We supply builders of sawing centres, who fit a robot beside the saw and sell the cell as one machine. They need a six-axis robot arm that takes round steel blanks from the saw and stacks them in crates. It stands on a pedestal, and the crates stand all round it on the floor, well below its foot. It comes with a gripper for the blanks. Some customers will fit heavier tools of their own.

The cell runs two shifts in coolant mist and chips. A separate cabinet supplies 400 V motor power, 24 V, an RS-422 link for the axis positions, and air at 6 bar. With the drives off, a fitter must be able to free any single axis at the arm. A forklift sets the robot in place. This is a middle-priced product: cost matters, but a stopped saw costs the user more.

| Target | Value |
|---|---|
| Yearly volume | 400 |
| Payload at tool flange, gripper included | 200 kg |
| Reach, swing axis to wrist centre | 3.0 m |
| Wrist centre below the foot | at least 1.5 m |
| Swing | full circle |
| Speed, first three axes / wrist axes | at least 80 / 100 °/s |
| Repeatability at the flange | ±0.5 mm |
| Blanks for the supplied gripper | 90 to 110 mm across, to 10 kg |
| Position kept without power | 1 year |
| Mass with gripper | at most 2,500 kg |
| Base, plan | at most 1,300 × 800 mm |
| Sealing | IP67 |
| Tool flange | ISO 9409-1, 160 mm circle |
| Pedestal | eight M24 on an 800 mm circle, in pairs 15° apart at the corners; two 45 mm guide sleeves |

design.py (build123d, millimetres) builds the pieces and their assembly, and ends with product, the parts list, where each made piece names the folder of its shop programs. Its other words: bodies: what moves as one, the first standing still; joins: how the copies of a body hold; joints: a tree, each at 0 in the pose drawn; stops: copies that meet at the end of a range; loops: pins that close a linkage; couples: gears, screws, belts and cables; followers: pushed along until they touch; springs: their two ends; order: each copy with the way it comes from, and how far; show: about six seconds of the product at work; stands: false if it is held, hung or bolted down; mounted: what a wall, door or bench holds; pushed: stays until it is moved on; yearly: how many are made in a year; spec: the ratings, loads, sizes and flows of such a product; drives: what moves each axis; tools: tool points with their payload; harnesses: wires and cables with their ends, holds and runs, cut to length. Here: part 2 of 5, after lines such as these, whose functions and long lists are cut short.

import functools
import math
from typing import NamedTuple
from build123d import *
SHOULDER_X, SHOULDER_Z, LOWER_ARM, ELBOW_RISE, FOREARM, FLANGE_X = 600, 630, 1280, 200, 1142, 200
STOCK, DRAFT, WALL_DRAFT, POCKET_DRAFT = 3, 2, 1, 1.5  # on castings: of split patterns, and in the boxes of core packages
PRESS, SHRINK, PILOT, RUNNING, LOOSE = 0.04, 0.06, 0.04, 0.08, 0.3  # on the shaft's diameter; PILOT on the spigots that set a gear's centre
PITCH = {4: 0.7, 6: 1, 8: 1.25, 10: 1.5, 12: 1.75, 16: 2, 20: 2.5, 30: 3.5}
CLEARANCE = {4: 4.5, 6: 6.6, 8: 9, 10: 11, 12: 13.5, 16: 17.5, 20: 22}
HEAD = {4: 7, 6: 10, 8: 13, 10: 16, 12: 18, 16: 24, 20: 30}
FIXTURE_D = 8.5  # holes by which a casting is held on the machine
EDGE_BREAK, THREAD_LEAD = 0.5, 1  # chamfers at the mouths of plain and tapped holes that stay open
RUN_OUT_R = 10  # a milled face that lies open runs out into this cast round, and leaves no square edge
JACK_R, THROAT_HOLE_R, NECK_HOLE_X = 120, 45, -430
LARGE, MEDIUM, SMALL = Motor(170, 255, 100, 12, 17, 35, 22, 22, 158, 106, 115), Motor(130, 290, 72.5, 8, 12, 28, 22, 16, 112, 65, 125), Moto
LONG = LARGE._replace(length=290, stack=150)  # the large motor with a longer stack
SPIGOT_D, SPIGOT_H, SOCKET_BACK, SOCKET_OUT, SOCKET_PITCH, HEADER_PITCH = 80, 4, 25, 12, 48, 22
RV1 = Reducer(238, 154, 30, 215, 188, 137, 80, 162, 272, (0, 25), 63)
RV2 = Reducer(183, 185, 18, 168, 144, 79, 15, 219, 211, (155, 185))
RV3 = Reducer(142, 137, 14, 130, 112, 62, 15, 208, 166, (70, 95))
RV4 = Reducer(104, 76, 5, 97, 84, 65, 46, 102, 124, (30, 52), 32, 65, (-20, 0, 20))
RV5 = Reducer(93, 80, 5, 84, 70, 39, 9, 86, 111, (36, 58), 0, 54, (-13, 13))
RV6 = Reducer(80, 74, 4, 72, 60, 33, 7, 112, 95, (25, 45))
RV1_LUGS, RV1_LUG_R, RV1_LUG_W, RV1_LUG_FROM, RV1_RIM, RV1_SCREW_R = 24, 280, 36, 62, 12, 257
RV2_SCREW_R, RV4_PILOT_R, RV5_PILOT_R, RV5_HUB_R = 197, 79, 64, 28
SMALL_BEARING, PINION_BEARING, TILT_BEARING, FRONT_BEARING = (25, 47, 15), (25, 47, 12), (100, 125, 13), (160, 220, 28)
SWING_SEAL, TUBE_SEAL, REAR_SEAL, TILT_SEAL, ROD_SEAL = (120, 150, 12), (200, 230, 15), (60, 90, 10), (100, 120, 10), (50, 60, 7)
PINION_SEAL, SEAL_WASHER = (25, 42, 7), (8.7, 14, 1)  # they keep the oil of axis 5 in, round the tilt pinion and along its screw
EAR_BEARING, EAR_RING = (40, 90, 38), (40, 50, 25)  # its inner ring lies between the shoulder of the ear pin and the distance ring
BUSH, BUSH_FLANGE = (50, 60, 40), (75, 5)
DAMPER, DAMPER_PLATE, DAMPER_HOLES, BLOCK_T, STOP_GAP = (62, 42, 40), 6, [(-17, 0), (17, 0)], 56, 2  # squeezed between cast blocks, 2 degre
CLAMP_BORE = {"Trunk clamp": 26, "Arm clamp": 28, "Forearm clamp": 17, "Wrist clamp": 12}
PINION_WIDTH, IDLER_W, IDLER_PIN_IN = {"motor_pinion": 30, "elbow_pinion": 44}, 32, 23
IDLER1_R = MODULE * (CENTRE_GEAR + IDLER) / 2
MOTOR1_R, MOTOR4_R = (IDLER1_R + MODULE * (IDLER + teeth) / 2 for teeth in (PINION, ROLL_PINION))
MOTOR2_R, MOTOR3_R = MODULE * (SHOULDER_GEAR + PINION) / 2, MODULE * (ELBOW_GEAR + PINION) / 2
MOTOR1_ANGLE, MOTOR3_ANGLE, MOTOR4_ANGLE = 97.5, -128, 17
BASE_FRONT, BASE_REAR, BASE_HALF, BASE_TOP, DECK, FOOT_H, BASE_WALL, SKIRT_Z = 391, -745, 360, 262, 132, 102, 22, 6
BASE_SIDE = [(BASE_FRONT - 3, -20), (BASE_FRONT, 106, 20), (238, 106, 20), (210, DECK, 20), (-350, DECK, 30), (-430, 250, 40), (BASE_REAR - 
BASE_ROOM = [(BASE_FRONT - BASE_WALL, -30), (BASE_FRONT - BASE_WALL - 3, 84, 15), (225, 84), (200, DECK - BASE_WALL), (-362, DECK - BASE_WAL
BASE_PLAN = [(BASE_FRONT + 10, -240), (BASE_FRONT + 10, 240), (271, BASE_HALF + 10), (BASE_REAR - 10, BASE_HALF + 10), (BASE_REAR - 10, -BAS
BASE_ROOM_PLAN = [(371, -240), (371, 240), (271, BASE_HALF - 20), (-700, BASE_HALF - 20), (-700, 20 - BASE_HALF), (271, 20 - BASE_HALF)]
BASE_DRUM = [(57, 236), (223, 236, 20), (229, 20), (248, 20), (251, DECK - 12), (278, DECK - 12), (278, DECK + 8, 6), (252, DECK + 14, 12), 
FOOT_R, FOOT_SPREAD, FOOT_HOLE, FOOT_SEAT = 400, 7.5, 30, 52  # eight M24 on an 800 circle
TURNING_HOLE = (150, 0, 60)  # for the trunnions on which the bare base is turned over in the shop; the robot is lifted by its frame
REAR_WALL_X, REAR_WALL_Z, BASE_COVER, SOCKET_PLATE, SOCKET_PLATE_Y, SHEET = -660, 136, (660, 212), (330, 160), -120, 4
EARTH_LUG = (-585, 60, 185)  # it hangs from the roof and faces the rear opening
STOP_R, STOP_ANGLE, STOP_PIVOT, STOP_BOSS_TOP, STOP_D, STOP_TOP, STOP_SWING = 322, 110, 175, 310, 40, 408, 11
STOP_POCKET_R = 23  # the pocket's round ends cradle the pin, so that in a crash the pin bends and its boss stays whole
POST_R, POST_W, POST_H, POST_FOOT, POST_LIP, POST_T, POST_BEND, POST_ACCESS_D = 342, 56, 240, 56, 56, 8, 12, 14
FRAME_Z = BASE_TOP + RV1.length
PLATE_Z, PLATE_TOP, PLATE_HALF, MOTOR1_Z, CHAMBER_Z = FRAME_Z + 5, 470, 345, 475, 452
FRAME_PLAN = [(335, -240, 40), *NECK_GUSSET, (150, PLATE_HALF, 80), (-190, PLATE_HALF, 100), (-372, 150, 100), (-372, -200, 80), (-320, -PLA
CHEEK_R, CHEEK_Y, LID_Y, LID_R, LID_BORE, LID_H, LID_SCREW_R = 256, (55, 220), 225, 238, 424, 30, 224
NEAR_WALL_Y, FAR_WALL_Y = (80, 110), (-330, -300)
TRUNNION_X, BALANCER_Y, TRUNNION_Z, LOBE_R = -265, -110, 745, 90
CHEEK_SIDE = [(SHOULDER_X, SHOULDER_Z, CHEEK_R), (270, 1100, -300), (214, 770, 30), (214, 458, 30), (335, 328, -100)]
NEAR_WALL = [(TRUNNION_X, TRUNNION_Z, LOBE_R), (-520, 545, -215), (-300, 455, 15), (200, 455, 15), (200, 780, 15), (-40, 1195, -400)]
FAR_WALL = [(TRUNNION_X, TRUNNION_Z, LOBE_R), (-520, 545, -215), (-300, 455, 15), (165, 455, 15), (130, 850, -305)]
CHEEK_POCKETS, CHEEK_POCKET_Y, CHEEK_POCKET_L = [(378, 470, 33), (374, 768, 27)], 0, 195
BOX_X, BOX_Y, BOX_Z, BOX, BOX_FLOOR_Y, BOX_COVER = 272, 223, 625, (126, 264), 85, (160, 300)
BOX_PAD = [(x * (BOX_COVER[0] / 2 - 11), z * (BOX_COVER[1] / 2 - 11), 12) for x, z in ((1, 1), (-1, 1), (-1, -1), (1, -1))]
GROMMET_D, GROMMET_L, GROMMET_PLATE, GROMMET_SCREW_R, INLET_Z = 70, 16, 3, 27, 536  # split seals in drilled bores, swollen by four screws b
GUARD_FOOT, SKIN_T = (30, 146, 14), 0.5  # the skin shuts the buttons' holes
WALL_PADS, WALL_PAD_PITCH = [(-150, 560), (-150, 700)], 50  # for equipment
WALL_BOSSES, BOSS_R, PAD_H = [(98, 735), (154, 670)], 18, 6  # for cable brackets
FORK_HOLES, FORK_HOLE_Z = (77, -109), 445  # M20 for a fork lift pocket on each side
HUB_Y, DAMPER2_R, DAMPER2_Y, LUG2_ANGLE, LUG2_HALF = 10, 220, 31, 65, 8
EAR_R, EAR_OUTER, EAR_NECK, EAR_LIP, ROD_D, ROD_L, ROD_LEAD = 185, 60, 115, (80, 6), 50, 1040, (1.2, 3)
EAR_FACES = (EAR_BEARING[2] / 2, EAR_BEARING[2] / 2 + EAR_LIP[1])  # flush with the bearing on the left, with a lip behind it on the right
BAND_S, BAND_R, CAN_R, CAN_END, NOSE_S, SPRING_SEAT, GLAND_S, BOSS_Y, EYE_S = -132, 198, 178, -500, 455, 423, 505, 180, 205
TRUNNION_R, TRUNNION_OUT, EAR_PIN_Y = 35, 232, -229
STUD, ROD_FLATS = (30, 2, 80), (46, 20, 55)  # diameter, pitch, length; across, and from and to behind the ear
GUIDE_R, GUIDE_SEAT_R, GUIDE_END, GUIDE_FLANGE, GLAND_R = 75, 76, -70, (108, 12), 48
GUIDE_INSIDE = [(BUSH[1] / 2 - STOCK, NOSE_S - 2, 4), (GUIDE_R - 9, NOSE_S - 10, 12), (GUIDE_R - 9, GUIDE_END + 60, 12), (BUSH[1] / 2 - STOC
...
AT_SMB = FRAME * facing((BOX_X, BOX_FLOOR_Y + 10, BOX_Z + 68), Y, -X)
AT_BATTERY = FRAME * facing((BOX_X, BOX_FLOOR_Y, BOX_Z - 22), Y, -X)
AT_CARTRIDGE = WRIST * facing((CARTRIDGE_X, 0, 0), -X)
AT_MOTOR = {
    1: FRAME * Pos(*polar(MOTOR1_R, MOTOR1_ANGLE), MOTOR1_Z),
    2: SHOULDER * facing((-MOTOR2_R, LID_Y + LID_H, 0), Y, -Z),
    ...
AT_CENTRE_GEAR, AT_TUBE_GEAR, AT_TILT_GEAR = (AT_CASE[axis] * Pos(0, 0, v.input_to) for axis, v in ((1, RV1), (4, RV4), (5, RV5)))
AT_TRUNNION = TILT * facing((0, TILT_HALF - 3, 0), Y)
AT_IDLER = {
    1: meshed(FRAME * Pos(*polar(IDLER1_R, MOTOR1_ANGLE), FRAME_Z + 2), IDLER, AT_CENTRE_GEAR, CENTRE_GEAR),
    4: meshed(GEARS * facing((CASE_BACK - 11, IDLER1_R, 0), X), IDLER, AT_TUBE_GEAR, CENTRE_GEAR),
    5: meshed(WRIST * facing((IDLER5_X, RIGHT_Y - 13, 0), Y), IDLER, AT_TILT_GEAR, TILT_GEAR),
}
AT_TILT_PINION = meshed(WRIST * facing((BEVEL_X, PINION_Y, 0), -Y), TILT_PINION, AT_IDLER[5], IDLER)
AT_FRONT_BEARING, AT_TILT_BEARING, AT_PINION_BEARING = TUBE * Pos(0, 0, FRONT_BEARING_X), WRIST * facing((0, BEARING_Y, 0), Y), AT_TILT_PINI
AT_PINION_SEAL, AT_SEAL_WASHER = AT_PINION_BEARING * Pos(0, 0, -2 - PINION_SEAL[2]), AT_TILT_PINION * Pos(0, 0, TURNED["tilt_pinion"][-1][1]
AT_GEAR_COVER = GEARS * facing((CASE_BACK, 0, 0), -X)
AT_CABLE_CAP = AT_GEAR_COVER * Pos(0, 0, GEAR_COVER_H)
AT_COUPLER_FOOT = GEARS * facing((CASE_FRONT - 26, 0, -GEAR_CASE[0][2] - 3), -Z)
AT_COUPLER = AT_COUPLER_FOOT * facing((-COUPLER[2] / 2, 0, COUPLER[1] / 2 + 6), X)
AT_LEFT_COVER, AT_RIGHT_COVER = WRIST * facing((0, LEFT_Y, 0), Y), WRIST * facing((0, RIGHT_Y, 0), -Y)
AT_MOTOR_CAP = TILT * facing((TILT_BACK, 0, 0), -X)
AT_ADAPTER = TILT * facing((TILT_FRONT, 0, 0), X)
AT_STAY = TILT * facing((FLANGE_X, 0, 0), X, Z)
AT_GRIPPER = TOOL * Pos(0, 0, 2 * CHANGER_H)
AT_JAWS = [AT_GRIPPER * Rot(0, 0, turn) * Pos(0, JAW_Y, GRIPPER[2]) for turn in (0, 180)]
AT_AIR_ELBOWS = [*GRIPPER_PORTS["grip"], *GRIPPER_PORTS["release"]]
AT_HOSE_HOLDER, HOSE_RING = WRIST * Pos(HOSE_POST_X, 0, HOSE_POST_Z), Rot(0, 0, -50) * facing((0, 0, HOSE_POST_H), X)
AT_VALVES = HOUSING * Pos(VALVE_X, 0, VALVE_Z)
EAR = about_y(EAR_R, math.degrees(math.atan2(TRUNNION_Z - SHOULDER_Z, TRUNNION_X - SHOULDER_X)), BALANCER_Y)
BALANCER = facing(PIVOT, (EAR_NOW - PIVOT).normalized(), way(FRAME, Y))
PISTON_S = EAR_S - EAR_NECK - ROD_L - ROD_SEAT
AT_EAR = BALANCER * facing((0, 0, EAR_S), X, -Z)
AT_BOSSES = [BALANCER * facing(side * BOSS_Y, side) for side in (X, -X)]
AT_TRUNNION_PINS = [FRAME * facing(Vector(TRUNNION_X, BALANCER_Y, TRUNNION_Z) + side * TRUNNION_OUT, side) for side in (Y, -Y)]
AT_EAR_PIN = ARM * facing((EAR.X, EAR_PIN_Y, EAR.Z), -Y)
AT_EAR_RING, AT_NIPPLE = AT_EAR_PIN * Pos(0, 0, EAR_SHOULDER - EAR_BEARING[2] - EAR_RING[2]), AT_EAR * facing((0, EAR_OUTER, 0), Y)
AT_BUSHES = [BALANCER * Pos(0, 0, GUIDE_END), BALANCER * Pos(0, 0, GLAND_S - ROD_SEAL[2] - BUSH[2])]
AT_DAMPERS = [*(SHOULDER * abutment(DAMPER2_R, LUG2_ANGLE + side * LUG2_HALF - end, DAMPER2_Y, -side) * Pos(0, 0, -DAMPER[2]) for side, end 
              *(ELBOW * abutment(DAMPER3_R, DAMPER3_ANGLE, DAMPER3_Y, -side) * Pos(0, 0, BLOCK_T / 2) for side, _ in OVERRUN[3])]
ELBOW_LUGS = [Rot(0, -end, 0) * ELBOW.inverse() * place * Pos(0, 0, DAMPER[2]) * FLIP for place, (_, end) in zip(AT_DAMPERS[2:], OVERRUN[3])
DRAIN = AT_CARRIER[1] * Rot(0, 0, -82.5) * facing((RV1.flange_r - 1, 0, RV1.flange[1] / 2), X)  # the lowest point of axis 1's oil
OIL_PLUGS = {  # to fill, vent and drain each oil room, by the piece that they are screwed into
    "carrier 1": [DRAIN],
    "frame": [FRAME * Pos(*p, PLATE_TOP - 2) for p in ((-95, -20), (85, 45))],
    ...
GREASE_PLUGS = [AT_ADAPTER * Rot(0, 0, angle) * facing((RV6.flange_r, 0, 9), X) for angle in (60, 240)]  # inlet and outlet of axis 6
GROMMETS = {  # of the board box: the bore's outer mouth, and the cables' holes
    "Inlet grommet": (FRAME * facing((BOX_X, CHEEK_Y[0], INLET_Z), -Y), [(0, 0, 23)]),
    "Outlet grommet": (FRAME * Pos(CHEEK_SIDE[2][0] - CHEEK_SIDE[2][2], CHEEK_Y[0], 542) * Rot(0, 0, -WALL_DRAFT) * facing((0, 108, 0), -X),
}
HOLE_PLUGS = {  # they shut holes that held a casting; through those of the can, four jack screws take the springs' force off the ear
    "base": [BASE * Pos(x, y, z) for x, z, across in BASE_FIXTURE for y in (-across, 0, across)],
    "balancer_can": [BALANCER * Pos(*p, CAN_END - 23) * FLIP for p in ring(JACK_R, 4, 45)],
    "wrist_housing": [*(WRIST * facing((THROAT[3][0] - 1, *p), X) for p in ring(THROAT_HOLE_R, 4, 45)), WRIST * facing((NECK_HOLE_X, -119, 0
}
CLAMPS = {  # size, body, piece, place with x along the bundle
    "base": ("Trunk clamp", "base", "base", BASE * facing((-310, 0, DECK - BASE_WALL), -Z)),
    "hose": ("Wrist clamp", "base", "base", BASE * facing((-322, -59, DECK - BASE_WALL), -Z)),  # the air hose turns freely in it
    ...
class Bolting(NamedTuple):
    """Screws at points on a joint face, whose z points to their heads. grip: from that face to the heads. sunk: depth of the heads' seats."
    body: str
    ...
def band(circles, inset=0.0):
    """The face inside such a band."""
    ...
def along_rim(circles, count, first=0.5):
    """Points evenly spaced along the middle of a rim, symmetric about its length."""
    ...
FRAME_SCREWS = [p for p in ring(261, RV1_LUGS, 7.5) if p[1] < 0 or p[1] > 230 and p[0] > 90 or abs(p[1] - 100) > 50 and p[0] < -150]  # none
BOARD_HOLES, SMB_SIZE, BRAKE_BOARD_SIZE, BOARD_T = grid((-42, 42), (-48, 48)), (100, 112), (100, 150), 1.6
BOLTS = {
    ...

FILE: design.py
    "disc": Bolting("disc", ("turning_disc",), "carrier 6", DISC, ring(38, 10), 10, 30, 16, 11),
    "changer": Bolting("disc", ("changer_master",), "turning_disc", TOOL, ring(TOOL_BOLT_R, 6, 30), 12, 35, 18, CHANGER_H - 18),
    "stay": Bolting("tilt", ("swivel_stay",), "reducer_adapter", AT_STAY * facing((RV6.flange_r, 0, STAY_Z), X), [(0, 0), (0, STAY_PITCH)], 8, 25, STAY_R - RV6.flange_r),
    "gripper": Bolting("disc", ("gripper_body",), "changer_plate", AT_GRIPPER, grid((-37, 37), (-45, 45)), 8, 55, 42, GRIPPER[2] - 42),
    **{f"finger {k + 1}": Bolting(f"jaw {k + 1}", ("finger",) * (k == 0), "jaw" * (k == 0), place * facing((0, 0, JAW[2]), Y, -X), grid((-10, 10), (20,)), 8, 30, FINGER_T - 9, 9) for k, place in enumerate(AT_JAWS)},
    **{f"{name} clamp": Bolting(body, (), piece, place, grid((0,), (-CLAMP_BORE[size] / 2 - 12, CLAMP_BORE[size] / 2 + 12)), 6, 16, 7) for name, (size, body, piece, place) in CLAMPS.items()},
}


class Pinning(NamedTuple):
    """A dowel that clocks a joint: pressed into one piece, with z toward its mate."""
    size: str
    joint: str
    into: str
    mate: str
    place: Location
    sunk: float = 0  # how much more than half of it is pressed in


def clocked(size, joint, r, angle):
    b = BOLTS[joint]
    return Pinning(size, joint, b.into, b.through[-1], b.face * Pos(*polar(r, angle)))


# A pilot or one round dowel centres a joint, and a diamond pin clocks it: its lands, an eighth of its diameter wide, let the hole lie 0.36 nearer or further.
ROUND_DOWEL, DIAMOND_PIN = {"Dowel 16x40": (16, 40), "Dowel 8x24": (8, 24)}, {"Diamond pin 16x44": (16, 44), "Diamond pin 12x28": (12, 28), "Diamond pin 8x28": (8, 28)}
DOWEL = ROUND_DOWEL | DIAMOND_PIN
DOWEL_ROOM = 2  # beyond each end of a round dowel; a diamond pin fills both its holes, and is shut in between their drill points
DOWELS = [
    clocked("Dowel 16x40", "carrier 1", 165, 30), clocked("Diamond pin 16x44", "carrier 1", 165, 210), Pinning("Diamond pin 16x44", "frame", "frame", "case 1", FRAME * Pos(*polar(261, 157.5), FRAME_Z) * FLIP),
    *(clocked("Diamond pin 12x28", *at) for at in (("case 2", RV2_SCREW_R, 0), ("case 3", 154, 90), ("carrier 4", RV4.post_r, 0), ("carrier 5", 48, 120), ("changer", TOOL_BOLT_R, 0))),
    *(Pinning("Diamond pin 12x28", f"carrier {axis}", "lower_arm", f"carrier {axis}", AT_CARRIER[axis] * Pos(*polar(*at))) for axis, at in ((2, (122, 0)), (3, (73, 11.25)))),
    *(clocked("Diamond pin 8x28", *at) for at in (("lid", LID_SCREW_R, 70), ("case 4", 115, 90), ("wrist", 110, 90), ("case 5", 102.5, 90), ("case 6", 87.5, 120))), Pinning("Diamond pin 8x28", "disc", "turning_disc", "carrier 6", DISC * Pos(*polar(51, 18)) * FLIP),
    clocked("Diamond pin 8x28", "cartridge", CARTRIDGE_SCREW_R, 90)._replace(sunk=2), Pinning("Diamond pin 8x28", "motor 6", "reducer_adapter", "case 6", AT_ADAPTER * Pos(*polar(87.5, 120), DISC_X - RV6.flange[1] - TILT_FRONT)),
    *(Pinning(size, "gear cover", "arm_housing", "gear_cover", AT_GEAR_COVER * Pos(*along_rim(GEAR_COVER, 14, 0)[k]), 4) for size, k in (("Dowel 8x24", 2), ("Diamond pin 8x28", 9))),
]
ZERO_SEATS = {  # reamed seats for gauge pins: at an axis' zero, those on its two links lie against one straightedge
    "calibration_post": [AT_POST * Pos(-30, 0, POST_H)],
    "frame": [FRAME * facing((0, PLATE_HALF, PLATE_Z + 14), Y), SHOULDER * Rot(0, 30, 0) * facing((CHEEK_R, CHEEK_Y[0] + 20, 0), X)],
    "lower_arm": [ARM * Rot(0, 30, 0) * facing((HUB_R, HUB_Y - 25, 0), X), ELBOW * facing((-ELBOW_R, ELBOW_Y - 28, 0), -X)],
    "arm_housing": [HOUSING * facing((-DRUM_R, ELBOW_Y + RV3.flange[1] + 10, 0), -X), BARREL * Pos(NOSE_X - 30, 0, BARREL_R + 1)],
    "forearm_tube": [TUBE * facing((0, TUBE_R - 1, NOSE_X + 18), Y)],
    "wrist_housing": [WRIST * facing((LEFT_CHEEK[0][2] + 0.5, BEARING_Y + 5, 0), X)],
    "reducer_adapter": [AT_ADAPTER * facing((RV6.flange_r, 0, 38), X)],
    "turning_disc": [DISC * facing((0, TOOL_R, 5), Y)],
}


# ---- Machined features; the z of each place points out of the metal
class Hole(NamedTuple):
    place: Location
    d: float
    depth: float
    thread: float = 0  # length tapped; d is then the thread's diameter
    pitch: float = 0
    reamed: bool = False
    chamfer: float = 0  # at its mouth


class Seat(NamedTuple):
    """A round floor, and all above it up to height. fit: its wall is finished; boss: what is left standing in it."""
    place: Location
    d: float
    height: float
    fit: bool = False
    boss: float = 0
    eased: bool = True  # False where the lead-in is on the mating piece

    @property
    def lead_in(self):
        """The chamfer on a finished wall, which ends 1 under the height."""
        return (1 if self.d > 50 and self.height > 5 else 0.5) if self.fit and self.eased else 0


class Rim(NamedTuple):
    """A joint face: the strip of a width inside a band of circles."""
    place: Location
    circles: list
    width: float = RIM


def tapped(place, d, engaged, pitch=None, chamfer=0):
    pitch = pitch or PITCH[d]
    return Hole(place, d, math.ceil(engaged + 6 * pitch), math.ceil(engaged + 2.5 * pitch), pitch, chamfer=chamfer)


def mouths(place, d, through=0):
    """The broken edge of a hole that stays open, and of its far end if it passes through."""
    return [Hole(end, d, 2, chamfer=EDGE_BREAK) for end in (place, place * Pos(0, 0, -through) * FLIP)[:1 + bool(through)]]


def screw_features(piece):
    """The clearance holes, head seats and threads that screwed joints, dowels, gauge pins and oil plugs ask of a piece."""
    found = []
    for b in (b for b in BOLTS.values() if piece in (*b.through, b.into)):
        for spot in (b.face * Pos(*p) for p in b.points):
            if piece in b.through:
                found.append(Hole(spot * Pos(0, 0, b.grip), CLEARANCE[b.d], b.grip + 1))
                found += [Seat(spot * Pos(0, 0, b.grip), HEAD[b.d] + 2, b.sunk + 1)] * bool(b.sunk)
            if piece == b.into:
                found.append(tapped(spot, b.d, b.length - b.grip))
    for plug in OIL_PLUGS.get(piece, []):
        found += [Seat(plug, 24, 8), tapped(plug, 16, 24, 1.5)]
    for pin in (pin for pin in DOWELS if piece in (pin.into, pin.mate)):
        d, length = DOWEL[pin.size]
        depth = length / 2 + DOWEL_ROOM * (pin.size in ROUND_DOWEL)
        found.append(Hole(pin.place, d, depth + pin.sunk, reamed=True) if piece == pin.into else Hole(pin.place * FLIP, d + 0.05, depth - pin.sunk, reamed=True))
    found += [Hole(place, 6, 9, reamed=True) for place in ZERO_SEATS.get(piece, [])]
    return found


def fixture_holes(place, points, depth):
    return [Hole(place * Pos(*p), FIXTURE_D, depth) for p in points]


def plug_threads(piece):
    return [Hole(place * Pos(0, 0, 6), 10, 26, 23, PITCH[10]) for place in HOLE_PLUGS[piece]]


def pad(motor):
    """The square face under a motor's flange, as circles for band()."""
    return [(*p, 14) for p in ring((motor.side / 2 - 16) * math.sqrt(2), 4, 45)]


def motor_face(axis, motor):
    return Rim(AT_MOTOR[axis], pad(motor), motor.side / 2 - 20)


def motor_seat(axis, wall):
    return Seat(AT_MOTOR[axis] * Pos(0, 0, -wall), SPIGOT_D, wall + 1, fit=True)


def idler_seat(axis):
    place = AT_IDLER[axis] * Pos(0, 0, IDLER_W) * FLIP
    return [Seat(place, 40, STOCK + 1), Hole(place, SMALL_BEARING[0] - PRESS / 2, IDLER_PIN_IN + 2, reamed=True)]


def floating_seat(place, size, above=1):
    """For a ball bearing whose outer ring finds its own place along the bore."""
    return Seat(place * Pos(0, 0, -1), size[1], size[2] + 1 + above, fit=True)


FEET = [Pos(*p) for p in ring(FOOT_R, 4, 45 - FOOT_SPREAD) + ring(FOOT_R, 4, 45 + FOOT_SPREAD)]
SPACERS = [AT_SMB * Pos(*p, -10) for p in BOARD_HOLES]
HELD = {  # for each casting, sets of parallel holes by which it is screwed to the machine's table
    "base": [[Hole(place * Pos(0, 0, 2), FIXTURE_D, 28) for place in HOLE_PLUGS["base"]]],
    "frame": [fixture_holes(FRAME * Pos(0, 0, PLATE_TOP), [(-340, 40), (-335, -200), (225, -290), (180, 280), (-220, 270)], 50),
              fixture_holes(FRAME * facing((0, CHEEK_Y[1], 0), Y), [(x, -z) for x, z, _ in CHEEK_POCKETS], 28) + fixture_holes(FRAME * facing((0, NEAR_WALL_Y[1], 0), Y), [(-60, -765)], 38)],
    "balancer_housing": [fixture_holes(BOLTS["guide"].face, BOLTS["guide"].points, 34)],
    "balancer_can": [fixture_holes(BALANCER * Pos(0, 0, CAN_END - 32) * FLIP, ring(JACK_R, 4, 45), 28)],
    "lower_arm": [fixture_holes(ARM * facing((0, HUB_CHEEK[1], 0), Y), [(-90, 200), (62, 222)], 86) + fixture_holes(ARM * facing(ARM_STRIP, Y), ring(ARM_STRIP_HOLES / 2, 2), 165)],
    "arm_housing": [fixture_holes(AT_GEAR_COVER, [along_rim(GEAR_COVER, 14, 0)[k] for k in (0, 4, 7, 11)], 112), fixture_holes(AT_CASE[3] * Pos(0, 0, RV3.flange[1]) * FLIP, [polar(154, angle) for angle in (0, -67.5, 157.5)], 150)],
    "wrist_housing": [fixture_holes(AT_RIGHT_COVER, [along_rim(RIGHT_CHEEK, 14, 0)[k] for k in (0, 3, -3)], 80) + fixture_holes(WRIST * facing((NECK_HOLE_X, -125, 0), -Y), [(0, 0)], 32), fixture_holes(WRIST * facing((-172, 0, 0), -X), ring(THROAT_HOLE_R, 4, 45), 20)],
}
MACHINED = {  # each piece's place, and its features apart from those of the screwed joints
    "base": (BASE, [
        Seat(AT_CARRIER[1], 556, STOCK + 1), Seat(BASE * Pos(0, 0, 232), SWING_SEAL[0], 31, fit=True),
        *(Seat(BASE * Pos(*p) * FLIP, 176, STOCK + 1) for p in ring(FOOT_R, 4, 45)),
        *(Seat(BASE * foot * Pos(0, 0, FOOT_H), FOOT_SEAT, 34) for foot in FEET), *(Hole(BASE * foot * Pos(0, 0, FOOT_H), FOOT_HOLE, FOOT_H + 1, chamfer=EDGE_BREAK) for foot in FEET),
        *(m for foot in FEET for m in mouths(BASE * foot * FLIP, FOOT_HOLE)), *(m for foot in FEET if foot.position.X < 0 for m in mouths(BASE * foot * Pos(0, 0, DECK), FOOT_SEAT)),
        *(Seat(BASE * Pos(*p, 30) * FLIP, 45, 31, fit=True) for p in ring(FOOT_R, 2, 45)),  # guide sleeves
        Hole(BASE * STOP * facing((39, 0, 0), X), 16, 81, reamed=True), *plug_threads("base"),
        *(Hole(BASE * facing(side * BASE_HALF + Vector(TURNING_HOLE), side), 20, 32, 28, PITCH[20], chamfer=THREAD_LEAD) for side in (Y, -Y))]),
    "frame": (FRAME, [
        Seat(FRAME * Pos(0, 0, FRAME_Z) * FLIP, 2 * RV1_LUG_R + PILOT, 7, fit=True), *idler_seat(1),
        Seat(FRAME * Pos(0, 0, CHAMBER_Z + SWING_SEAL[2]) * FLIP, SWING_SEAL[1], SWING_SEAL[2] + 1, fit=True),
        motor_face(1, LARGE), Seat(AT_MOTOR[1] * Pos(0, 0, -8), SPIGOT_D, 9, fit=True),
        Seat(AT_LID, 2 * LID_R + 6, STOCK + 1), Seat(AT_CASE[2] * Pos(0, 0, RV2.flange[0]), LID_BORE, LID_Y - HUB_Y - RV2.flange[0] + 1, fit=True),
        Seat(AT_CASE[2] * Pos(0, 0, RV2.flange[0] - 32), 2 * RV2.r, 33, fit=True),
        *(Seat(p, 128, STOCK + 1) for p in AT_TRUNNION_PINS), *(Hole(p, 2 * TRUNNION_R, 44, reamed=True) for p in AT_TRUNNION_PINS),
        *(tapped(FRAME * facing((x, NEAR_WALL_Y[1] + PAD_H, z + side * WALL_PAD_PITCH / 2), Y), 12, 16, chamfer=THREAD_LEAD) for x, z in WALL_PADS for side in (1, -1)),
        *(tapped(FRAME * facing((x, NEAR_WALL_Y[1] + PAD_H, z), Y), 12, 16, chamfer=THREAD_LEAD) for x, z in WALL_BOSSES),
        *(tapped(FRAME * facing(side * PLATE_HALF + Vector(x, 0, FORK_HOLE_Z), side), 20, 30, chamfer=THREAD_LEAD) for x in FORK_HOLES for side in (Y, -Y)),
        *(m for hole in HELD["frame"][0] for m in mouths(hole.place, hole.d, PLATE_TOP - PLATE_Z)),
        *(m for hole, wall in zip(HELD["frame"][1], (0, 0, NEAR_WALL_Y[1] - NEAR_WALL_Y[0])) for m in mouths(hole.place, hole.d, wall)),
        Rim(FRAME * facing((BOX_X, BOX_Y, BOX_Z), Y), BOX_PAD), Hole(FRAME * facing((BOX_X, BOX_FLOOR_Y, INLET_Z), Y), GROMMET_D, BOX_FLOOR_Y - CHEEK_Y[0] + 1), Hole(GROMMETS["Outlet grommet"][0], GROMMET_D, 29),
        *(tapped(p, 4, 6) for p in SPACERS)]),
    "shoulder_lid": (AT_LID, [Seat(AT_LID * FLIP, 2 * LID_R + 4, 9, fit=True, boss=LID_BORE - PILOT), motor_face(2, LONG), motor_seat(2, 24)]),
    "balancer_housing": (BALANCER, [
        Seat(BALANCER * Pos(0, 0, BAND_S) * FLIP, 2 * BAND_R + 4, STOCK + 1), Seat(BALANCER * Pos(0, 0, BAND_S + 10) * FLIP, 304, 11, fit=True),
        Seat(BALANCER * Pos(0, 0, BAND_S + BOLTS["can"].grip), 2 * BAND_R + 4, 6, boss=354),
        Seat(BALANCER * Pos(0, 0, NOSE_S), 2 * GUIDE_FLANGE[0] + 10, STOCK + 1), Seat(BALANCER * Pos(0, 0, SPRING_SEAT - 1), 2 * GUIDE_SEAT_R, NOSE_S - SPRING_SEAT + 2, fit=True),
        *(Seat(p, 108, STOCK + 1) for p in AT_BOSSES), *(Hole(p, BUSH[1], 42, reamed=True) for p in AT_BOSSES)]),
    "spring_guide": (BALANCER, [Hole(BALANCER * Pos(0, 0, GLAND_S), BUSH[1], 56, reamed=True), Hole(AT_BUSHES[0] * FLIP, BUSH[1], 46, reamed=True)]),
    **{name: (place, [tapped(place * Pos(0, 0, TURNED[name][-1][1]), 12, 20)]) for name, place in (("trunnion_pin", AT_TRUNNION_PINS[0]), ("ear_pin", AT_EAR_PIN))},  # for the puller
    "idler_pin": (Pos(), [tapped(Pos(0, 0, TURNED["idler_pin"][0][1]) * FLIP, 10, 12)]),  # for the puller
    "balancer_can": (BALANCER, [Seat(BALANCER * Pos(0, 0, BAND_S), 2 * BAND_R + 4, 9, fit=True, boss=304 - LOOSE), *plug_threads("balancer_can")]),
    "piston_rod": (BALANCER * Pos(0, 0, PISTON_S + ROD_SEAT), [tapped(AT_EAR * facing((EAR_NECK, 0, 0), -X), STUD[0], STUD[2] / 2, STUD[1])]),
    "rod_ear": (AT_EAR, [*(Seat(AT_EAR * turn * Pos(0, 0, z), 2 * EAR_OUTER - 6, STOCK + 1) for turn, z in zip((Pos(), FLIP), EAR_FACES)), tapped(AT_NIPPLE, 6, 15),
                         Seat(AT_EAR * Pos(0, 0, -EAR_FACES[0]), EAR_BEARING[1], EAR_BEARING[2] + 1, fit=True), Seat(AT_EAR * FLIP * Pos(0, 0, EAR_FACES[0] - 1), EAR_LIP[0], EAR_LIP[1] + 2),
                         Seat(AT_EAR * facing((EAR_NECK, 0, 0), X), ROD_D + 4, STOCK + 1), tapped(AT_EAR * facing((EAR_NECK, 0, 0), X), STUD[0], STUD[2] / 2, STUD[1])]),
    "lower_arm": (ARM, [
        Seat(AT_CARRIER[2], 2 * RV2.carrier_r, 7, fit=True), Seat(AT_CARRIER[3], 2 * RV3.carrier_r, 7, fit=True), Seat(AT_EAR_PIN, 88, EAR_PIN_Y - HUB_BACK + 1),
        Hole(AT_EAR_PIN, EAR_RING[1], EAR_BEARING[2] + EAR_RING[2] - EAR_SHOULDER - 0.3, reamed=True), Hole(AT_EAR_RING, EAR_BEARING[0], 76, reamed=True),
        *(tapped(ARM * facing(Vector(ARM_PAD) + Y * y, -X), 12, 14, chamfer=THREAD_LEAD) for y in (-20, 20)), tapped(ARM * facing(ARM_BOSS, Y), 12, 10, chamfer=THREAD_LEAD),
        *(m for hole, wall in zip(HELD["lower_arm"][0], [HUB_CHEEK[1] - HUB_CHEEK[0]] * 2 + [BEHIND_STRIP] * 2) for m in mouths(hole.place, hole.d, wall))]),
    "arm_housing": (HOUSING, [
        Seat(BARREL * facing((NOSE_X, 0, 0), X), 2 * BARREL_R + 6, STOCK + 1), Seat(BARREL * facing((NOSE_X - TUBE_SEAL[2], 0, 0), X), TUBE_SEAL[1], TUBE_SEAL[2] + 1, fit=True),
        floating_seat(BARREL * facing((FRONT_BEARING_X, 0, 0), X), FRONT_BEARING, 3), motor_face(4, MEDIUM), motor_seat(4, 24), Rim(AT_GEAR_COVER, GEAR_COVER),
        Seat(BOLTS["case 4"].face, 2 * RV4.flange_r + 4, STOCK + 1), Seat(AT_CASE[4], 2 * RV4.r, RV4.flange[0] + 1, fit=True), *idler_seat(4),
        Seat(AT_CASE[3] * Pos(0, 0, RV3.flange[1]) * FLIP, 2 * DRUM_R + 2, STOCK + 1), Seat(AT_CASE[3] * Pos(0, 0, RV3.length + 1) * FLIP, 2 * RV3.r, 44, fit=True),
        motor_face(3, LARGE), motor_seat(3, 22)]),
    "forearm_tube": (TUBE, []),
    "gear_cover": (AT_GEAR_COVER, [Rim(AT_GEAR_COVER * FLIP, GEAR_CASE), Seat(AT_GEAR_COVER * Pos(0, 0, 12 + REAR_SEAL[2]) * FLIP, REAR_SEAL[1], 14, fit=True), Seat(AT_CABLE_CAP, 2 * CAP_R + 56, STOCK + 1)]),

    "cable_cap": (AT_CABLE_CAP, [Seat(AT_CABLE_CAP * FLIP, 2 * CAP_R + 50, STOCK + 1)]),
    "wrist_housing": (WRIST, [
        Seat(WRIST * facing((WRIST_BACK, 0, 0), -X), 2 * WRIST_FLANGE_R + 4, STOCK + 1), Seat(WRIST * facing((WRIST_BACK + 14, 0, 0), -X), 2 * WRIST_PILOT_R, 15, fit=True), Seat(AT_CARTRIDGE, CARTRIDGE_D, STOCK + 1, fit=True, eased=False),
        Rim(AT_RIGHT_COVER, RIGHT_CHEEK), Rim(AT_LEFT_COVER, LEFT_CHEEK),
        floating_seat(AT_TILT_BEARING, TILT_BEARING, 2), Seat(AT_TILT_BEARING * Pos(0, 0, FORK - BEARING_Y - 1), TILT_SEAL[1], 13, fit=True),
        Seat(BOLTS["case 5"].face, 2 * RV5.flange_r + 4, STOCK + 1), Seat(AT_CASE[5] * Pos(0, 0, RV5.case_from), 2 * RV5.r, RV5.flange[0] - RV5.case_from + 1, fit=True),
        floating_seat(AT_PINION_BEARING, PINION_BEARING), Seat(AT_PINION_SEAL, PINION_SEAL[1], PINION_SEAL[2] + 2, fit=True), *idler_seat(5), Hole(AT_HOSE_HOLDER, 12, *HOSE_POST_HOLE, PITCH[12]), *plug_threads("wrist_housing")]),
    "tilt_housing": (TILT, [
        Seat(AT_ADAPTER, 2 * RV6.flange_r + 4, STOCK + 1), Seat(AT_ADAPTER * Pos(0, 0, -4), ADAPTER_PILOT_D, 5, fit=True), Seat(AT_MOTOR_CAP, 158, STOCK + 1),
        *(seat for p, r in ((AT_CARRIER[5], RV5_PILOT_R), (AT_TRUNNION, TILT_JOURNAL_R + RUNNING / 2)) for seat in (Seat(p * Pos(0, 0, 3), 144, STOCK + 1), Seat(p, 2 * r, 4, fit=True)))]),
    "left_wrist_cover": (AT_LEFT_COVER, [Rim(AT_LEFT_COVER * FLIP, LEFT_CHEEK)]),
    "right_wrist_cover": (AT_RIGHT_COVER, [Rim(AT_RIGHT_COVER * FLIP, RIGHT_CHEEK)]),
    "motor_cap": (AT_MOTOR_CAP, [Seat(AT_MOTOR_CAP * FLIP, 158, STOCK + 1)]),
    "stop_pin": (BASE * STOP, [Hole(BASE * STOP * facing((STOP_D / 2, 0, 0), X), 16.2, STOP_D + 1)]),
    "base_cover": (AT_BASE_COVER, []), "socket_plate": (AT_SOCKET_PLATE, [tapped(p, 20, 6, 1.5) for p in (AT_BUS, AT_AIR)]), "calibration_post": (AT_POST, []),
    "box_cover": (AT_BOX_COVER, []), "button_skin": (AT_GUARD, []), "button_guard": (AT_GUARD * Pos(0, 0, SKIN_T), []), "battery": (AT_BATTERY, []),
    "centre_gear": (AT_CENTRE_GEAR, []), "tube_gear": (AT_TUBE_GEAR, []), "tilt_gear": (AT_TILT_GEAR, []), "tilt_pinion": (AT_TILT_PINION, []), "tilt_trunnion": (AT_TRUNNION, []),
    "reducer_adapter": (AT_ADAPTER, [hole for p in GREASE_PLUGS for hole in (tapped(p, 10, 8, 1), Hole(p, 6, RV6.flange_r - SPIGOT_D / 2 + 2))]),
    "turning_disc": (DISC, [tapped(TOOL * Pos(*p), 12, 17) for p in ring(TOOL_BOLT_R, 6)[1:]]),
    "finger": (BOLTS["finger 1"].face, []), "jaw": (AT_JAWS[0], []), "changer_master": (TOOL, []), "swivel_stay": (AT_STAY, []),
    "changer_plate": (TOOL, [tapped(p, 6, 5) for p in AT_AIR_ELBOWS[::2]]), "gripper_body": (AT_GRIPPER, [tapped(p, 6, 5) for p in AT_AIR_ELBOWS[1::2]]),
    "valve_unit": (AT_VALVES, []), "bevel_housing": (AT_CARTRIDGE, []), "bevel_wheel": (AT_CARTRIDGE, []), "elbow_socket": (AT_COUPLER, []),
    **{f"{part} {axis}": (place[axis], []) for part, place in (("case", AT_CASE), ("carrier", AT_CARRIER), ("input", AT_CASE)) for axis in AT_CASE},
    "carrier 1": (AT_CARRIER[1], [Hole(DRAIN, 10, 100), Hole(Pos(point(DRAIN, 0, 0, -96)) * Pos(0, 0, 52), 12, 54)]),
}


# ---- Modelling helpers
def outline(corners):
    """The face through corners (u, v, corner): rounded by a positive third number, chamfered by a negative one."""
    with BuildSketch() as sketch:
        Polygon(*[c[:2] for c in corners], align=None)
        for u, v, size in (c for c in corners if len(c) == 3):
            corner = sketch.vertices().sort_by_distance((u, v, 0))[0]
            fillet(corner, size) if size > 0 else chamfer(corner, -size)
    return sketch.sketch


def oblong(width, height, radius, at=(0, 0)):
    with BuildSketch() as sketch:
        with Locations(at):
            RectangleRounded(width, height, radius)
    return sketch.sketch


def disc(radius, at=(0, 0)):
    with BuildSketch() as sketch:
        with Locations(at):
            Circle(radius)
    return sketch.sketch


def slab(face, z0, z1, r0=0, r1=0, place=Location(), draft=0):
    """A face extruded from z0 to z1 in a frame, its lower and upper edges rounded."""
    with BuildPart() as part:
        extrude(Pos(0, 0, z0) * face, z1 - z0, dir=Z, taper=draft)
        for end, radius in ((0, r0), (-1, r1)):
            if radius:
                fillet(part.faces().sort_by(Axis.Z)[end].edges(), radius)
    return place * part.part


def side_slab(face, y0, y1, r0=0, r1=0):
    """The same for a side view (x, z), from y0 to y1."""
    return slab(face, -y1, -y0, r1, r0, Location(Plane.XZ))


def drawn(face, z0, z1, parting, r0=0, r1=0, place=Location(), draft=WALL_DRAFT):
    """A slab that has the face's size at its core box's parting, and narrows from there."""
    with BuildPart() as part:
        if z1 > parting:
            add(slab(face, parting, z1, 0, r1, draft=draft))
        if z0 < parting:
            add(slab(face, 0, parting - z0, 0, r0, draft=draft).mirror(Plane.XY.offset(parting / 2)))
        for end, z, radius in ((0, z0, r0), (-1, z1, r1)):
            if radius and z == parting:
                fillet(part.faces().sort_by(Axis.Z)[end].edges(), radius)
    return place * part.part


def side_drawn(face, y0, y1, parting, r0=0, r1=0, draft=WALL_DRAFT):
    return drawn(face, -y1, -y0, -parting, r1, r0, Location(Plane.XZ), draft)


cored, side_cored = (functools.partial(shape, draft=POCKET_DRAFT) for shape in (drawn, side_drawn))


def lean(depth, draft=WALL_DRAFT):
    return depth * math.tan(math.radians(draft))


def spun(corners, place=Location()):
    with BuildPart() as part:
        revolve(Plane.XZ * outline(corners), Axis.Z)
    return place * part.part


def sleeve(inner_r, outer_r, z0, z1, place=Location()):
    return spun([(inner_r, z0), (outer_r, z0), (outer_r, z1), (inner_r, z1)], place)


def cut(*shapes):
    add(list(shapes), mode=Mode.SUBTRACT, clean=False)


def blend(part, shape, radius):
    """Joins a shape to the part, with a fillet where the two meet."""
    before = part.part.shells()[0]
    add(shape)
    skin = shape.shells()[0]
    fillet([e for e in part.edges(Select.LAST) if max(skin.distance_to(e @ 0.4), before.distance_to(e @ 0.4)) < 0.01], radius)


@functools.cache
def drilled(d, depth, thread, pitch, lead_in):
    """A hole with the drill's point; its thread is plain, at the major diameter."""
    r = round(d - pitch, 1) / 2
    step = [(r, -thread), (d / 2, -thread)] if thread else []
    mouth = [(d / 2, -lead_in), (d / 2 + lead_in + 1, 1), (0, 1)] if lead_in else [(d / 2, 0.5), (0, 0.5)]
    return spun([(0, -depth - 0.6 * r), (r, -depth), *step, *mouth])


def cutter(feature):
    """What a machined feature takes away."""
    if isinstance(feature, Rim):
        return slab(band(feature.circles, -1), 0, STOCK + 1, place=feature.place)
    if isinstance(feature, Seat) and feature.lead_in:
        (wall, far, side), flare = (feature.boss / 2, feature.d / 2, -1) if feature.boss else (feature.d / 2, 0, 1), feature.lead_in + 1
        return spun([(far, 0), (wall, 0), (wall, feature.height - flare), (wall + side * flare, feature.height), (far, feature.height)], feature.place)
    if isinstance(feature, Seat):
        return sleeve(feature.boss / 2, feature.d / 2, 0, feature.height, feature.place)
    return feature.place * drilled(feature.d, feature.depth, feature.thread, feature.pitch, feature.chamfer)


def features(piece):
    """All machined features of a piece, in its own frame."""
    place, own = MACHINED[piece]
    return [f._replace(place=place.inverse() * f.place) for f in own + screw_features(piece) + sum(HELD.get(piece, []), [])]


def machine(piece):
    """Cuts the faces, seats and holes of the piece that is being built."""
    if found := features(piece):
        cut(*map(cutter, found))


# ---- Castings, as they leave the foundry. Base, frame, lower arm, arm housing and wrist housing are cast in core packages: each wall and pocket has its draft the way that its core leaves its box, and round cores are parted along their axes.
def stop_block(place, y0, y1):
    """The block behind a damper's face, from y0 to y1; place is in the link's frame."""
    corners = [point(place, x * DAMPER[0] / 2, 0, z) for x, z in ((1, 0), (-1, 0), (-1, -BLOCK_T), (1, -BLOCK_T))]
    return side_slab(outline([(p.X, p.Z, 3) for p in corners[::round(way(place, Y).Y)]]), y0, y1)


def idler_boss(place, r, height):
    """Its top touches only the cone of the idler's bearing."""
    return spun([(0, -STOCK), (16, -STOCK), (16, 3), (r, 6), (r, height), (0, height)], place * Pos(0, 0, IDLER_W))


@functools.cache
def base_casting():
    stop_mouth = (STOP_BOSS_TOP - STOP_PIVOT) * math.tan(math.radians(STOP_SWING)) + STOP_D / 2 / math.cos(math.radians(STOP_SWING))
    rear = facing((REAR_WALL_X, 0, REAR_WALL_Z), -X)
    with BuildPart() as part:
        add(side_slab(outline(BASE_SIDE), -BASE_HALF, BASE_HALF, 10, 10))
        add(drawn(outline(BASE_PLAN), SKIRT_Z, 300, 70), mode=Mode.INTERSECT)
        cut(side_slab(outline(BASE_ROOM), -BASE_HALF, BASE_HALF) & cored(outline(BASE_ROOM_PLAN), 0, 300, 0))
        cut(cored(oblong(BASE_COVER[0] + 23, BASE_COVER[1] + 23, 16), 0, 100, 100, place=rear), cored(oblong(580, 160, 25), -30, 1, 1, place=rear))
        cut(sleeve(0, 240, 0, 200))
        add(spun(BASE_DRUM))
        cut(slab(oblong(150, 140, 30, (0, -30)), 200, 290, place=facing((0, 0, 5), -X)))  # cable way
        for angle in range(45, 360, 90):  # feet and their ribs
            top = FOOT_H if angle in (45, 315) else DECK - 10
            add(drawn(oblong(63, 169, 30, (FOOT_R - 3, 0)), -STOCK, top, top, place=Rot(0, 0, angle)))
            add(cored(oblong(135, 27, 5, (305, 0)), 20, top, top, place=Rot(0, 0, angle)))
        cut(*(sleeve(0, FOOT_HOLE / 2 - STOCK, -10, DECK + 1, foot) for foot in FEET), *(sleeve(0, 19.5, -10, FOOT_H - 18, Pos(*polar(FOOT_R, angle))) for angle in (45, -45)))
        add(drawn(oblong(78, 130, 31), DECK - 12 - STOP_PIVOT, STOP_BOSS_TOP - STOP_PIVOT, DECK - 12 - STOP_PIVOT, 0, 10, STOP))
        add(drawn(oblong(26, 32, 5, (EARTH_LUG[0] + 12, EARTH_LUG[1])), EARTH_LUG[2] - 14, 250, 250, 3))
        cut(drawn(oblong(STOP_D + 7, 2 * stop_mouth, STOP_POCKET_R), -32, STOP_BOSS_TOP - STOP_PIVOT, STOP_BOSS_TOP - STOP_PIVOT, place=STOP))
    return part.part


@functools.cache
def frame_casting():
    shoulder, motor = (SHOULDER_X, SHOULDER_Z), polar(MOTOR1_R, MOTOR1_ANGLE)
    seat_y = HUB_Y + RV2.flange[0]
    with BuildPart() as part:
        add(drawn(outline(FRAME_PLAN), PLATE_Z, PLATE_TOP, PLATE_Z, 6, 6))
        blend(part, side_slab(band(NEAR_WALL), *NEAR_WALL_Y, 10, 10), 8)
        blend(part, side_slab(band(FAR_WALL), *FAR_WALL_Y, 10, 10), 6)
        add(side_drawn(band(CHEEK_SIDE), *CHEEK_Y, CHEEK_Y[0], 8, 11))
        add(side_slab(disc(LID_R + 2, shoulder), CHEEK_Y[1] - 1, LID_Y + STOCK))
        add(side_slab(Pos(BOX_X, BOX_Z) * band(BOX_PAD), CHEEK_Y[1] - 20, BOX_Y + STOCK))
        add(side_slab(disc(62, (TRUNNION_X, TRUNNION_Z)), NEAR_WALL_Y[1] - 1, BALANCER_Y + TRUNNION_OUT + STOCK, 0, RUN_OUT_R))
        add(side_slab(disc(62, (TRUNNION_X, TRUNNION_Z)), BALANCER_Y - TRUNNION_OUT - STOCK, FAR_WALL_Y[0] + 1, RUN_OUT_R))
        add([side_slab(oblong(32, WALL_PAD_PITCH + 32, 15, at), NEAR_WALL_Y[1] - 1, NEAR_WALL_Y[1] + PAD_H, 0, 3) for at in WALL_PADS])
        add([side_slab(disc(BOSS_R, at), NEAR_WALL_Y[1] - 1, NEAR_WALL_Y[1] + PAD_H, 0, 3) for at in WALL_BOSSES])
        add([stop_block(FRAME.inverse() * place, HUB_Y, CHEEK_Y[0] + 10) & side_slab(disc(CHEEK_R - 4, shoulder), 0, 100) for place in AT_DAMPERS[:2]])
        add(slab(band(pad(LARGE)), PLATE_TOP - 1, MOTOR1_Z + STOCK, place=Pos(*motor)))
        add([sleeve(RV1.inner_r - 5, RV1_LUG_R, FRAME_Z - STOCK, PLATE_Z + 1), sleeve(RV1_LUG_R - STOCK, RV1_LUG_R + 9, FRAME_Z - 6, PLATE_Z + 1)])
        add(slab(oblong(44, 30, 8, (STOP_R - 4, 0)), STOP_TOP - 24, PLATE_Z + 10, 4, 0, Rot(0, 0, STOP_ANGLE - 180)))  # stop lug
        cut(spun([(0, 0), (RV2.r + 5, 0), (RV2.r + 5, CHEEK_Y[0] + 16), (210, CHEEK_Y[0] + 16, 10), (210, seat_y - 40, 10), (RV2.r + 5, seat_y - 40), (RV2.r + 5, seat_y - 34), (RV2.r - STOCK, seat_y - 26), (RV2.r - STOCK, seat_y + STOCK), (LID_BORE / 2 - STOCK, seat_y + STOCK), (LID_BORE / 2 - STOCK, 240), (0, 240)], facing((SHOULDER_X, 0, SHOULDER_Z), Y)))
        cut(side_cored(oblong(*BOX, 10, (BOX_X, BOX_Z)), BOX_FLOOR_Y, BOX_Y + STOCK, BOX_Y + STOCK, 3))
        cut(*(spun([(0, 0), (r, 0), (r - lean(CHEEK_POCKET_L, POCKET_DRAFT), CHEEK_POCKET_L, 10), (0, CHEEK_POCKET_L)], facing((x, CHEEK_POCKET_Y, z), Y, Z)) for x, z, r in CHEEK_POCKETS))
        cut(side_cored(oblong(27, 300, 12, (362, BOX_Z)), 40, CHEEK_Y[1] - 50, 40))
        cut(cored(band([(0, 0, 115), (IDLER1_R, -4, 54), (MOTOR1_R, 0, 31), (IDLER1_R, 4, 54)]), 412, CHAMBER_Z, 412, place=Rot(0, 0, MOTOR1_ANGLE)))  # gear chamber
        cut(sleeve(0, 51, 400, CHAMBER_Z + 4, Pos(*polar(IDLER1_R, MOTOR1_ANGLE))), side_slab(disc(TRUNNION_R - STOCK, (TRUNNION_X, TRUNNION_Z)), -400, 200))
        add(sleeve(0, 16, CHAMBER_Z - 2 - STOCK, CHAMBER_Z + 5, Pos(*polar(IDLER1_R, MOTOR1_ANGLE))))
        add([sleeve(0, 12, PLATE_Z + 12, CHAMBER_Z + 1, Pos(*motor) * Pos(*p)) for p in BOLTS["motor 1"].points])  # keep the screws out of the oil
        cut(*(cored(disc(15.5, p), FRAME_Z + BOLTS["frame"].grip + BOLTS["frame"].sunk, PLATE_TOP + 1, PLATE_TOP + 1) for p in FRAME_SCREWS))
        cut(sleeve(0, 63, 400, 500), sleeve(0, 29, 400, 500, Pos(*motor)))
    return part.part


@functools.cache
def shoulder_lid_casting():
    with BuildPart() as part:
        add(spun([(0, 8), (150, 8, 40), (190, 0, 6), (192, -8), (LID_BORE / 2 + STOCK, -8), (LID_BORE / 2 + STOCK, -STOCK), (LID_R, -STOCK), (LID_R - 1, 20, 4), (200, 20), (190, 22), (152, 22, 10), (146, 26, 10), (0, 26)]))
        add(slab(band(pad(LONG)), 20, LID_H + STOCK, place=Pos(-MOTOR2_R, 0), draft=DRAFT))
        add([slab(disc(13, p), -7, 10, 3, 0, Pos(-MOTOR2_R, 0)) for p in BOLTS["motor 2"].points])  # keep the screws out of the oil
        cut(sleeve(0, SPIGOT_D / 2 - STOCK, 0, 40, Pos(-MOTOR2_R, 0)))
    return part.part


@functools.cache
def balancer_housing_casting():
    with BuildPart() as part:
        add(spun(BALANCER_FRONT, Rot(0, 0, 45)))
        for side in (X, -X):
            add(slab(disc(53), 141, BOSS_Y + STOCK, 0, 2, facing((0, 0, 0), side), DRAFT))
        eye = slab(band([(172, EYE_S, 22), (152, EYE_S + 35, 4), (152, EYE_S - 35, 4)]), 0, 11, 0, 3, facing((0, 0, 0), X), DRAFT)  # for lifting
        add([eye, eye.mirror(Plane.YZ)])
        cut(spun([(0, -14), (11, -14), (10, 0), (11, 14), (0, 14)], facing((0, 174, EYE_S), X)))
    return part.part


@functools.cache
def spring_guide_casting():
    (r, t), bore = GUIDE_FLANGE, GUIDE_INSIDE[0][0]
    outside = [(GUIDE_R - 6 + STOCK, GUIDE_END - STOCK), (GUIDE_R + STOCK, GUIDE_END + 20), (GUIDE_R + STOCK, NOSE_S - 6, 3), (r + STOCK, NOSE_S - 2), (r + STOCK, NOSE_S + t + 2), (GLAND_R + STOCK, NOSE_S + t + 8, 4), (GLAND_R + STOCK, GLAND_S + STOCK)]
    with BuildPart() as part:
        revolve(Plane.XZ * outline([(bore, GUIDE_END - STOCK), *outside, (bore, GLAND_S + STOCK), *GUIDE_INSIDE]), Axis.Z)
    return part.part


@functools.cache
def balancer_can_casting():
    with BuildPart() as part:
        revolve(Plane.XZ * outline(BALANCER_CAN), Axis.Z)
    return part.part


@functools.cache
def rod_ear_casting():
    with BuildPart() as part:
        for turn, z in zip((Pos(), FLIP), EAR_FACES):
            add([slab(band(EAR_SIDE), 0, z - 1, 0, 3, turn, DRAFT), slab(disc(EAR_OUTER - 5), 0, z + STOCK, place=turn, draft=DRAFT)])
        add(spun([(0, EAR_OUTER - 8), (15, EAR_OUTER - 8), (ROD_D / 2, EAR_OUTER + 16), (ROD_D / 2, EAR_NECK + STOCK), (0, EAR_NECK + STOCK)], facing((0, 0, 0), X)))
        Cylinder(EAR_LIP[0] / 2 - STOCK, 4 * EAR_FACES[1], mode=Mode.SUBTRACT)
    return part.part


def arm_section(x0, x1, y0, y1, r):
    """Front and back fall away from the parting in the middle."""
    middle, off = (y0 + y1) / 2, lean((y1 - y0) / 2, POCKET_DRAFT)
    return outline([(x0, middle), (x0 + off, y0, r), (x1 - off, y0, r), (x1, middle), (x1 - off, y1, r), (x0 + off, y1, r)])


def arm_body(rows, wall=0):
    with BuildPart() as part:
        loft([Pos(0, 0, z) * arm_section(x0 + wall, x1 - wall, y0 + wall, y1 - wall, r - wall / 2) for z, x0, x1, y0, y1, r in rows])
    return part.part


@functools.cache
def lower_arm_casting():
    ear, elbow = (EAR.X, EAR.Z), (0, LOWER_ARM)
    damper = tuple(Vector(polar(DAMPER3_R, DAMPER3_ANGLE)) + Vector(elbow))[:2]
    with BuildPart() as part:
        add(arm_body(ARM_ROWS))
        add(side_drawn(disc(HUB_R), *HUB_CHEEK, HUB_CHEEK[0], 10, 10))
        add(side_drawn(band([(35, 10, 202), (*ear, 57)]), HUB_BACK, -40, -40, 24))
        add(side_drawn(disc(ELBOW_R, elbow), ELBOW_BACK, ELBOW_Y - 6, ELBOW_Y - 6, 34, 10))
        add(side_drawn(band([(*damper, 50), (110, LOWER_ARM - 20, 60), (110, LOWER_ARM - 210, 50)]), -286, ELBOW_Y - 8, -286, 14, 8))
        add(stop_block(ARM.inverse() * AT_DAMPERS[2], ELBOW_Y - 20, DAMPER3_Y + DAMPER[1] / 2))
        add(side_slab(disc(50, ear), HUB_BACK, HUB_BACK + 30, 2))
        add(slab(oblong(72, 36, 12), -32, 0, 0, 4, facing(ARM_PAD, -X)))
        add([drawn(face, -21, 0, -21, 0, 3, facing(at, Y), DRAFT) for face, at in ((oblong(ARM_STRIP_HOLES + 40, 40, 18), ARM_STRIP), (disc(BOSS_R + 2), ARM_BOSS))])
        add(side_slab(disc(RV2.carrier_r + 12), 0, HUB_Y + 6))
        add(side_slab(disc(RV3.carrier_r + 12, elbow), ELBOW_Y - 10, ELBOW_Y + 6))
        lug = [(*polar(DAMPER2_R + out * (DAMPER[0] / 2 - 1), LUG2_ANGLE + side * LUG2_HALF), 3) for out, side in ((-1, -1), (1, -1), (1, 1), (-1, 1))]
        add(side_slab(outline(lug), -10, CHEEK_Y[0] - 6, 0, 2))  # stop lug
        room = arm_body(ARM_ROWS, ARM_WALL) - side_slab(disc(190) + disc(184, (35, 10)) + disc(106, (106, 62)), -400, 50) - side_slab(disc(150, elbow), -400, 0)
        cut(room & slab(disc(600), 110, LOWER_ARM - 90))
        cut(side_cored(disc(137), HUB_BACK - 5, HUB_WEB_Y - 10, HUB_BACK - 5), side_cored(disc(124, elbow), ELBOW_BACK - 1, ELBOW_WEB_Y - STOCK, ELBOW_BACK - 1, 0, 10))
        cut(side_cored(disc(172, (35, 10)), -212, -160, -160, 10, 10), side_cored(disc(219), -58, HUB_WEB_Y - STOCK, -58) - side_cored(disc(65, ear), -59, HUB_WEB_Y, HUB_WEB_Y),
            side_cored(band([(106, 62, 94), (150, -12, 50)]), -180, -50, BALANCER_Y))  # hollow hub
        cut(side_slab(disc(EAR_BEARING[0] / 2 - STOCK, ear), -300, 50), side_slab(disc(72), -50, 50), side_slab(disc(60, elbow), -250, -150))
        cut(side_cored(outline(ROD_WAY), BALANCER_Y - ROD_WAY_HALF, BALANCER_Y + ROD_WAY_HALF, BALANCER_Y))
        cut(side_cored(oblong(*ARM_WINDOW[2:], 50, ARM_WINDOW[:2]), -275, -210, -210), side_cored(oblong(*ARM_INLET[2:], 36, ARM_INLET[:2]), -310, -205, -310))
        add(side_slab(oblong(76, 46, 12, (ARM_INLET[0], HUB_CLAMP_Z)), HUB_BACK - 10, HUB_BACK + 12, 3))  # clamp pads
        add(side_slab(oblong(76, 46, 12, (ARM_WINDOW[0], ARM_CLAMP_Z)), -360, -335, 0, 3))
    return part.part

@functools.cache
def arm_housing_casting():
    axis, motor3, motor4 = (HOUSING.inverse() * place for place in (GEARS * facing((0, 0, 0), X), AT_MOTOR[3], AT_MOTOR[4]))
    face_y = ELBOW_Y + RV3.flange[1]
    web = [(0, 0, DRUM_R - 4), (262, 30, -96), (152, 150, 30), (-240, 150, 30), (-262, 8, -96)]
    bore = [(0, CASE_FLOOR - 5), (RV4.r - STOCK, CASE_FLOOR - 5), (RV4.r - STOCK, TUBE_END + 10), (114, TUBE_END + 40, 15), (114, FRONT_BEARING_X - 30, 15), (104, FRONT_BEARING_X - 14), (104, FRONT_BEARING_X + 2), (107, FRONT_BEARING_X + 2), (107, NOSE_X + 10), (0, NOSE_X + 10)]
    with BuildPart() as part:
        add(drawn(band(GEAR_CASE), CASE_BACK - STOCK, MOTOR4_X - 4, CASE_BACK - STOCK, 0, 8, axis))
        add(slab(disc(153), MOTOR4_X - 20, CASE_FRONT, 0, 3, axis))
        add(slab(oblong(40, 112, 10), -16, 0, 0, 2, HOUSING.inverse() * AT_COUPLER_FOOT))
        add(spun([(0, CASE_FLOOR), (138, CASE_FLOOR), (138, CASE_FRONT + 4), (BARREL_R, CASE_FRONT + 30, 30), (BARREL_R - 3, NOSE_X - 85, 20), (BARREL_R + 1, NOSE_X - 70, 10), (BARREL_R + 1, NOSE_X + STOCK), (0, NOSE_X + STOCK)], axis * Rot(0, 0, 90)))
        add(side_drawn(band(web), face_y + 12, MOTOR3_Y - 12, MOTOR3_Y - 12, 14, 14))
        add(side_drawn(disc(DRUM_R + 2), face_y - STOCK, MOTOR3_Y - 5, MOTOR3_Y - 5, 0, 16))
        add(drawn(band(pad(LARGE)), -45, STOCK, -45, 12, 0, motor3))
        add(slab(band(pad(MEDIUM)), -6, STOCK, place=motor4))
        for x in VALVE_PADS:
            add(slab(oblong(40, 84, 12, (x, 0)), VALVE_Z - 26, VALVE_Z, 0, 3))
        add([slab(oblong(44, 72, 10), -14, 0, 0, 2, HOUSING.inverse() * CLAMPS[name][3]) for name in ("elbow", "nose")])
        for place in ELBOW_LUGS:
            add(stop_block(place, DAMPER3_Y - 16, -100))
        cut(spun(bore, axis) - (side_slab(disc(DRUM_R), -200, -68) - sleeve(0, 88, -300, 300, axis)))
        cut(side_slab(disc(RV3.r - STOCK), -200, ELBOW_Y + RV3.length + 2), side_cored(disc(135), -100, MOTOR3_Y - 20, -100) & side_cored(oblong(300, 300, 5, (0, -82)), -110, MOTOR3_Y, -110))
        cut(cored(band(GEAR_CASE, RIM), CASE_BACK - STOCK, MOTOR4_X - 22, CASE_BACK - STOCK, place=axis), slab(disc(RV4.flange_r + 6), CASE_BACK, CASE_FLOOR - STOCK, place=axis))
        add(idler_boss(HOUSING.inverse() * AT_IDLER[4], 19, 20))
        add([slab(disc(13, p), -36, -19, 3, 0, motor3) for p in BOLTS["motor 3"].points])  # keep the screws out of the oil
        cut(side_slab(disc(RV3.flange_r + 4), -200, face_y - STOCK))
        cut(sleeve(0, SPIGOT_D / 2 - STOCK, -30, 10, motor4), sleeve(0, SPIGOT_D / 2 - STOCK, -30, 10, motor3))
    return part.part


@functools.cache
def forearm_tube_casting():
    journals = [(TUBE_CAST_R, TUBE_END - STOCK), (TUBE_CAST_R, NOSE_X - 25, 5), (TUBE_R + STOCK, NOSE_X - 20), (TUBE_R + STOCK, NOSE_X + 2), (TUBE_R - 1, NOSE_X + 7)]
    flange = [(TUBE_R - 1, WRIST_JOINT - 18, 3), (WRIST_FLANGE_R, WRIST_JOINT - 18, 2), (WRIST_FLANGE_R, WRIST_JOINT + STOCK), (WRIST_PILOT_R + STOCK, WRIST_JOINT + STOCK), (WRIST_PILOT_R + STOCK, WRIST_JOINT + 6 + STOCK), (TUBE_INNER_R, WRIST_JOINT + 6 + STOCK)]
    with BuildPart() as part:
        revolve(Plane.XZ * outline([*journals, *flange, *TUBE_INSIDE, (TUBE_BORE_R, TUBE_END - STOCK)]), Axis.Z)
    return part.part
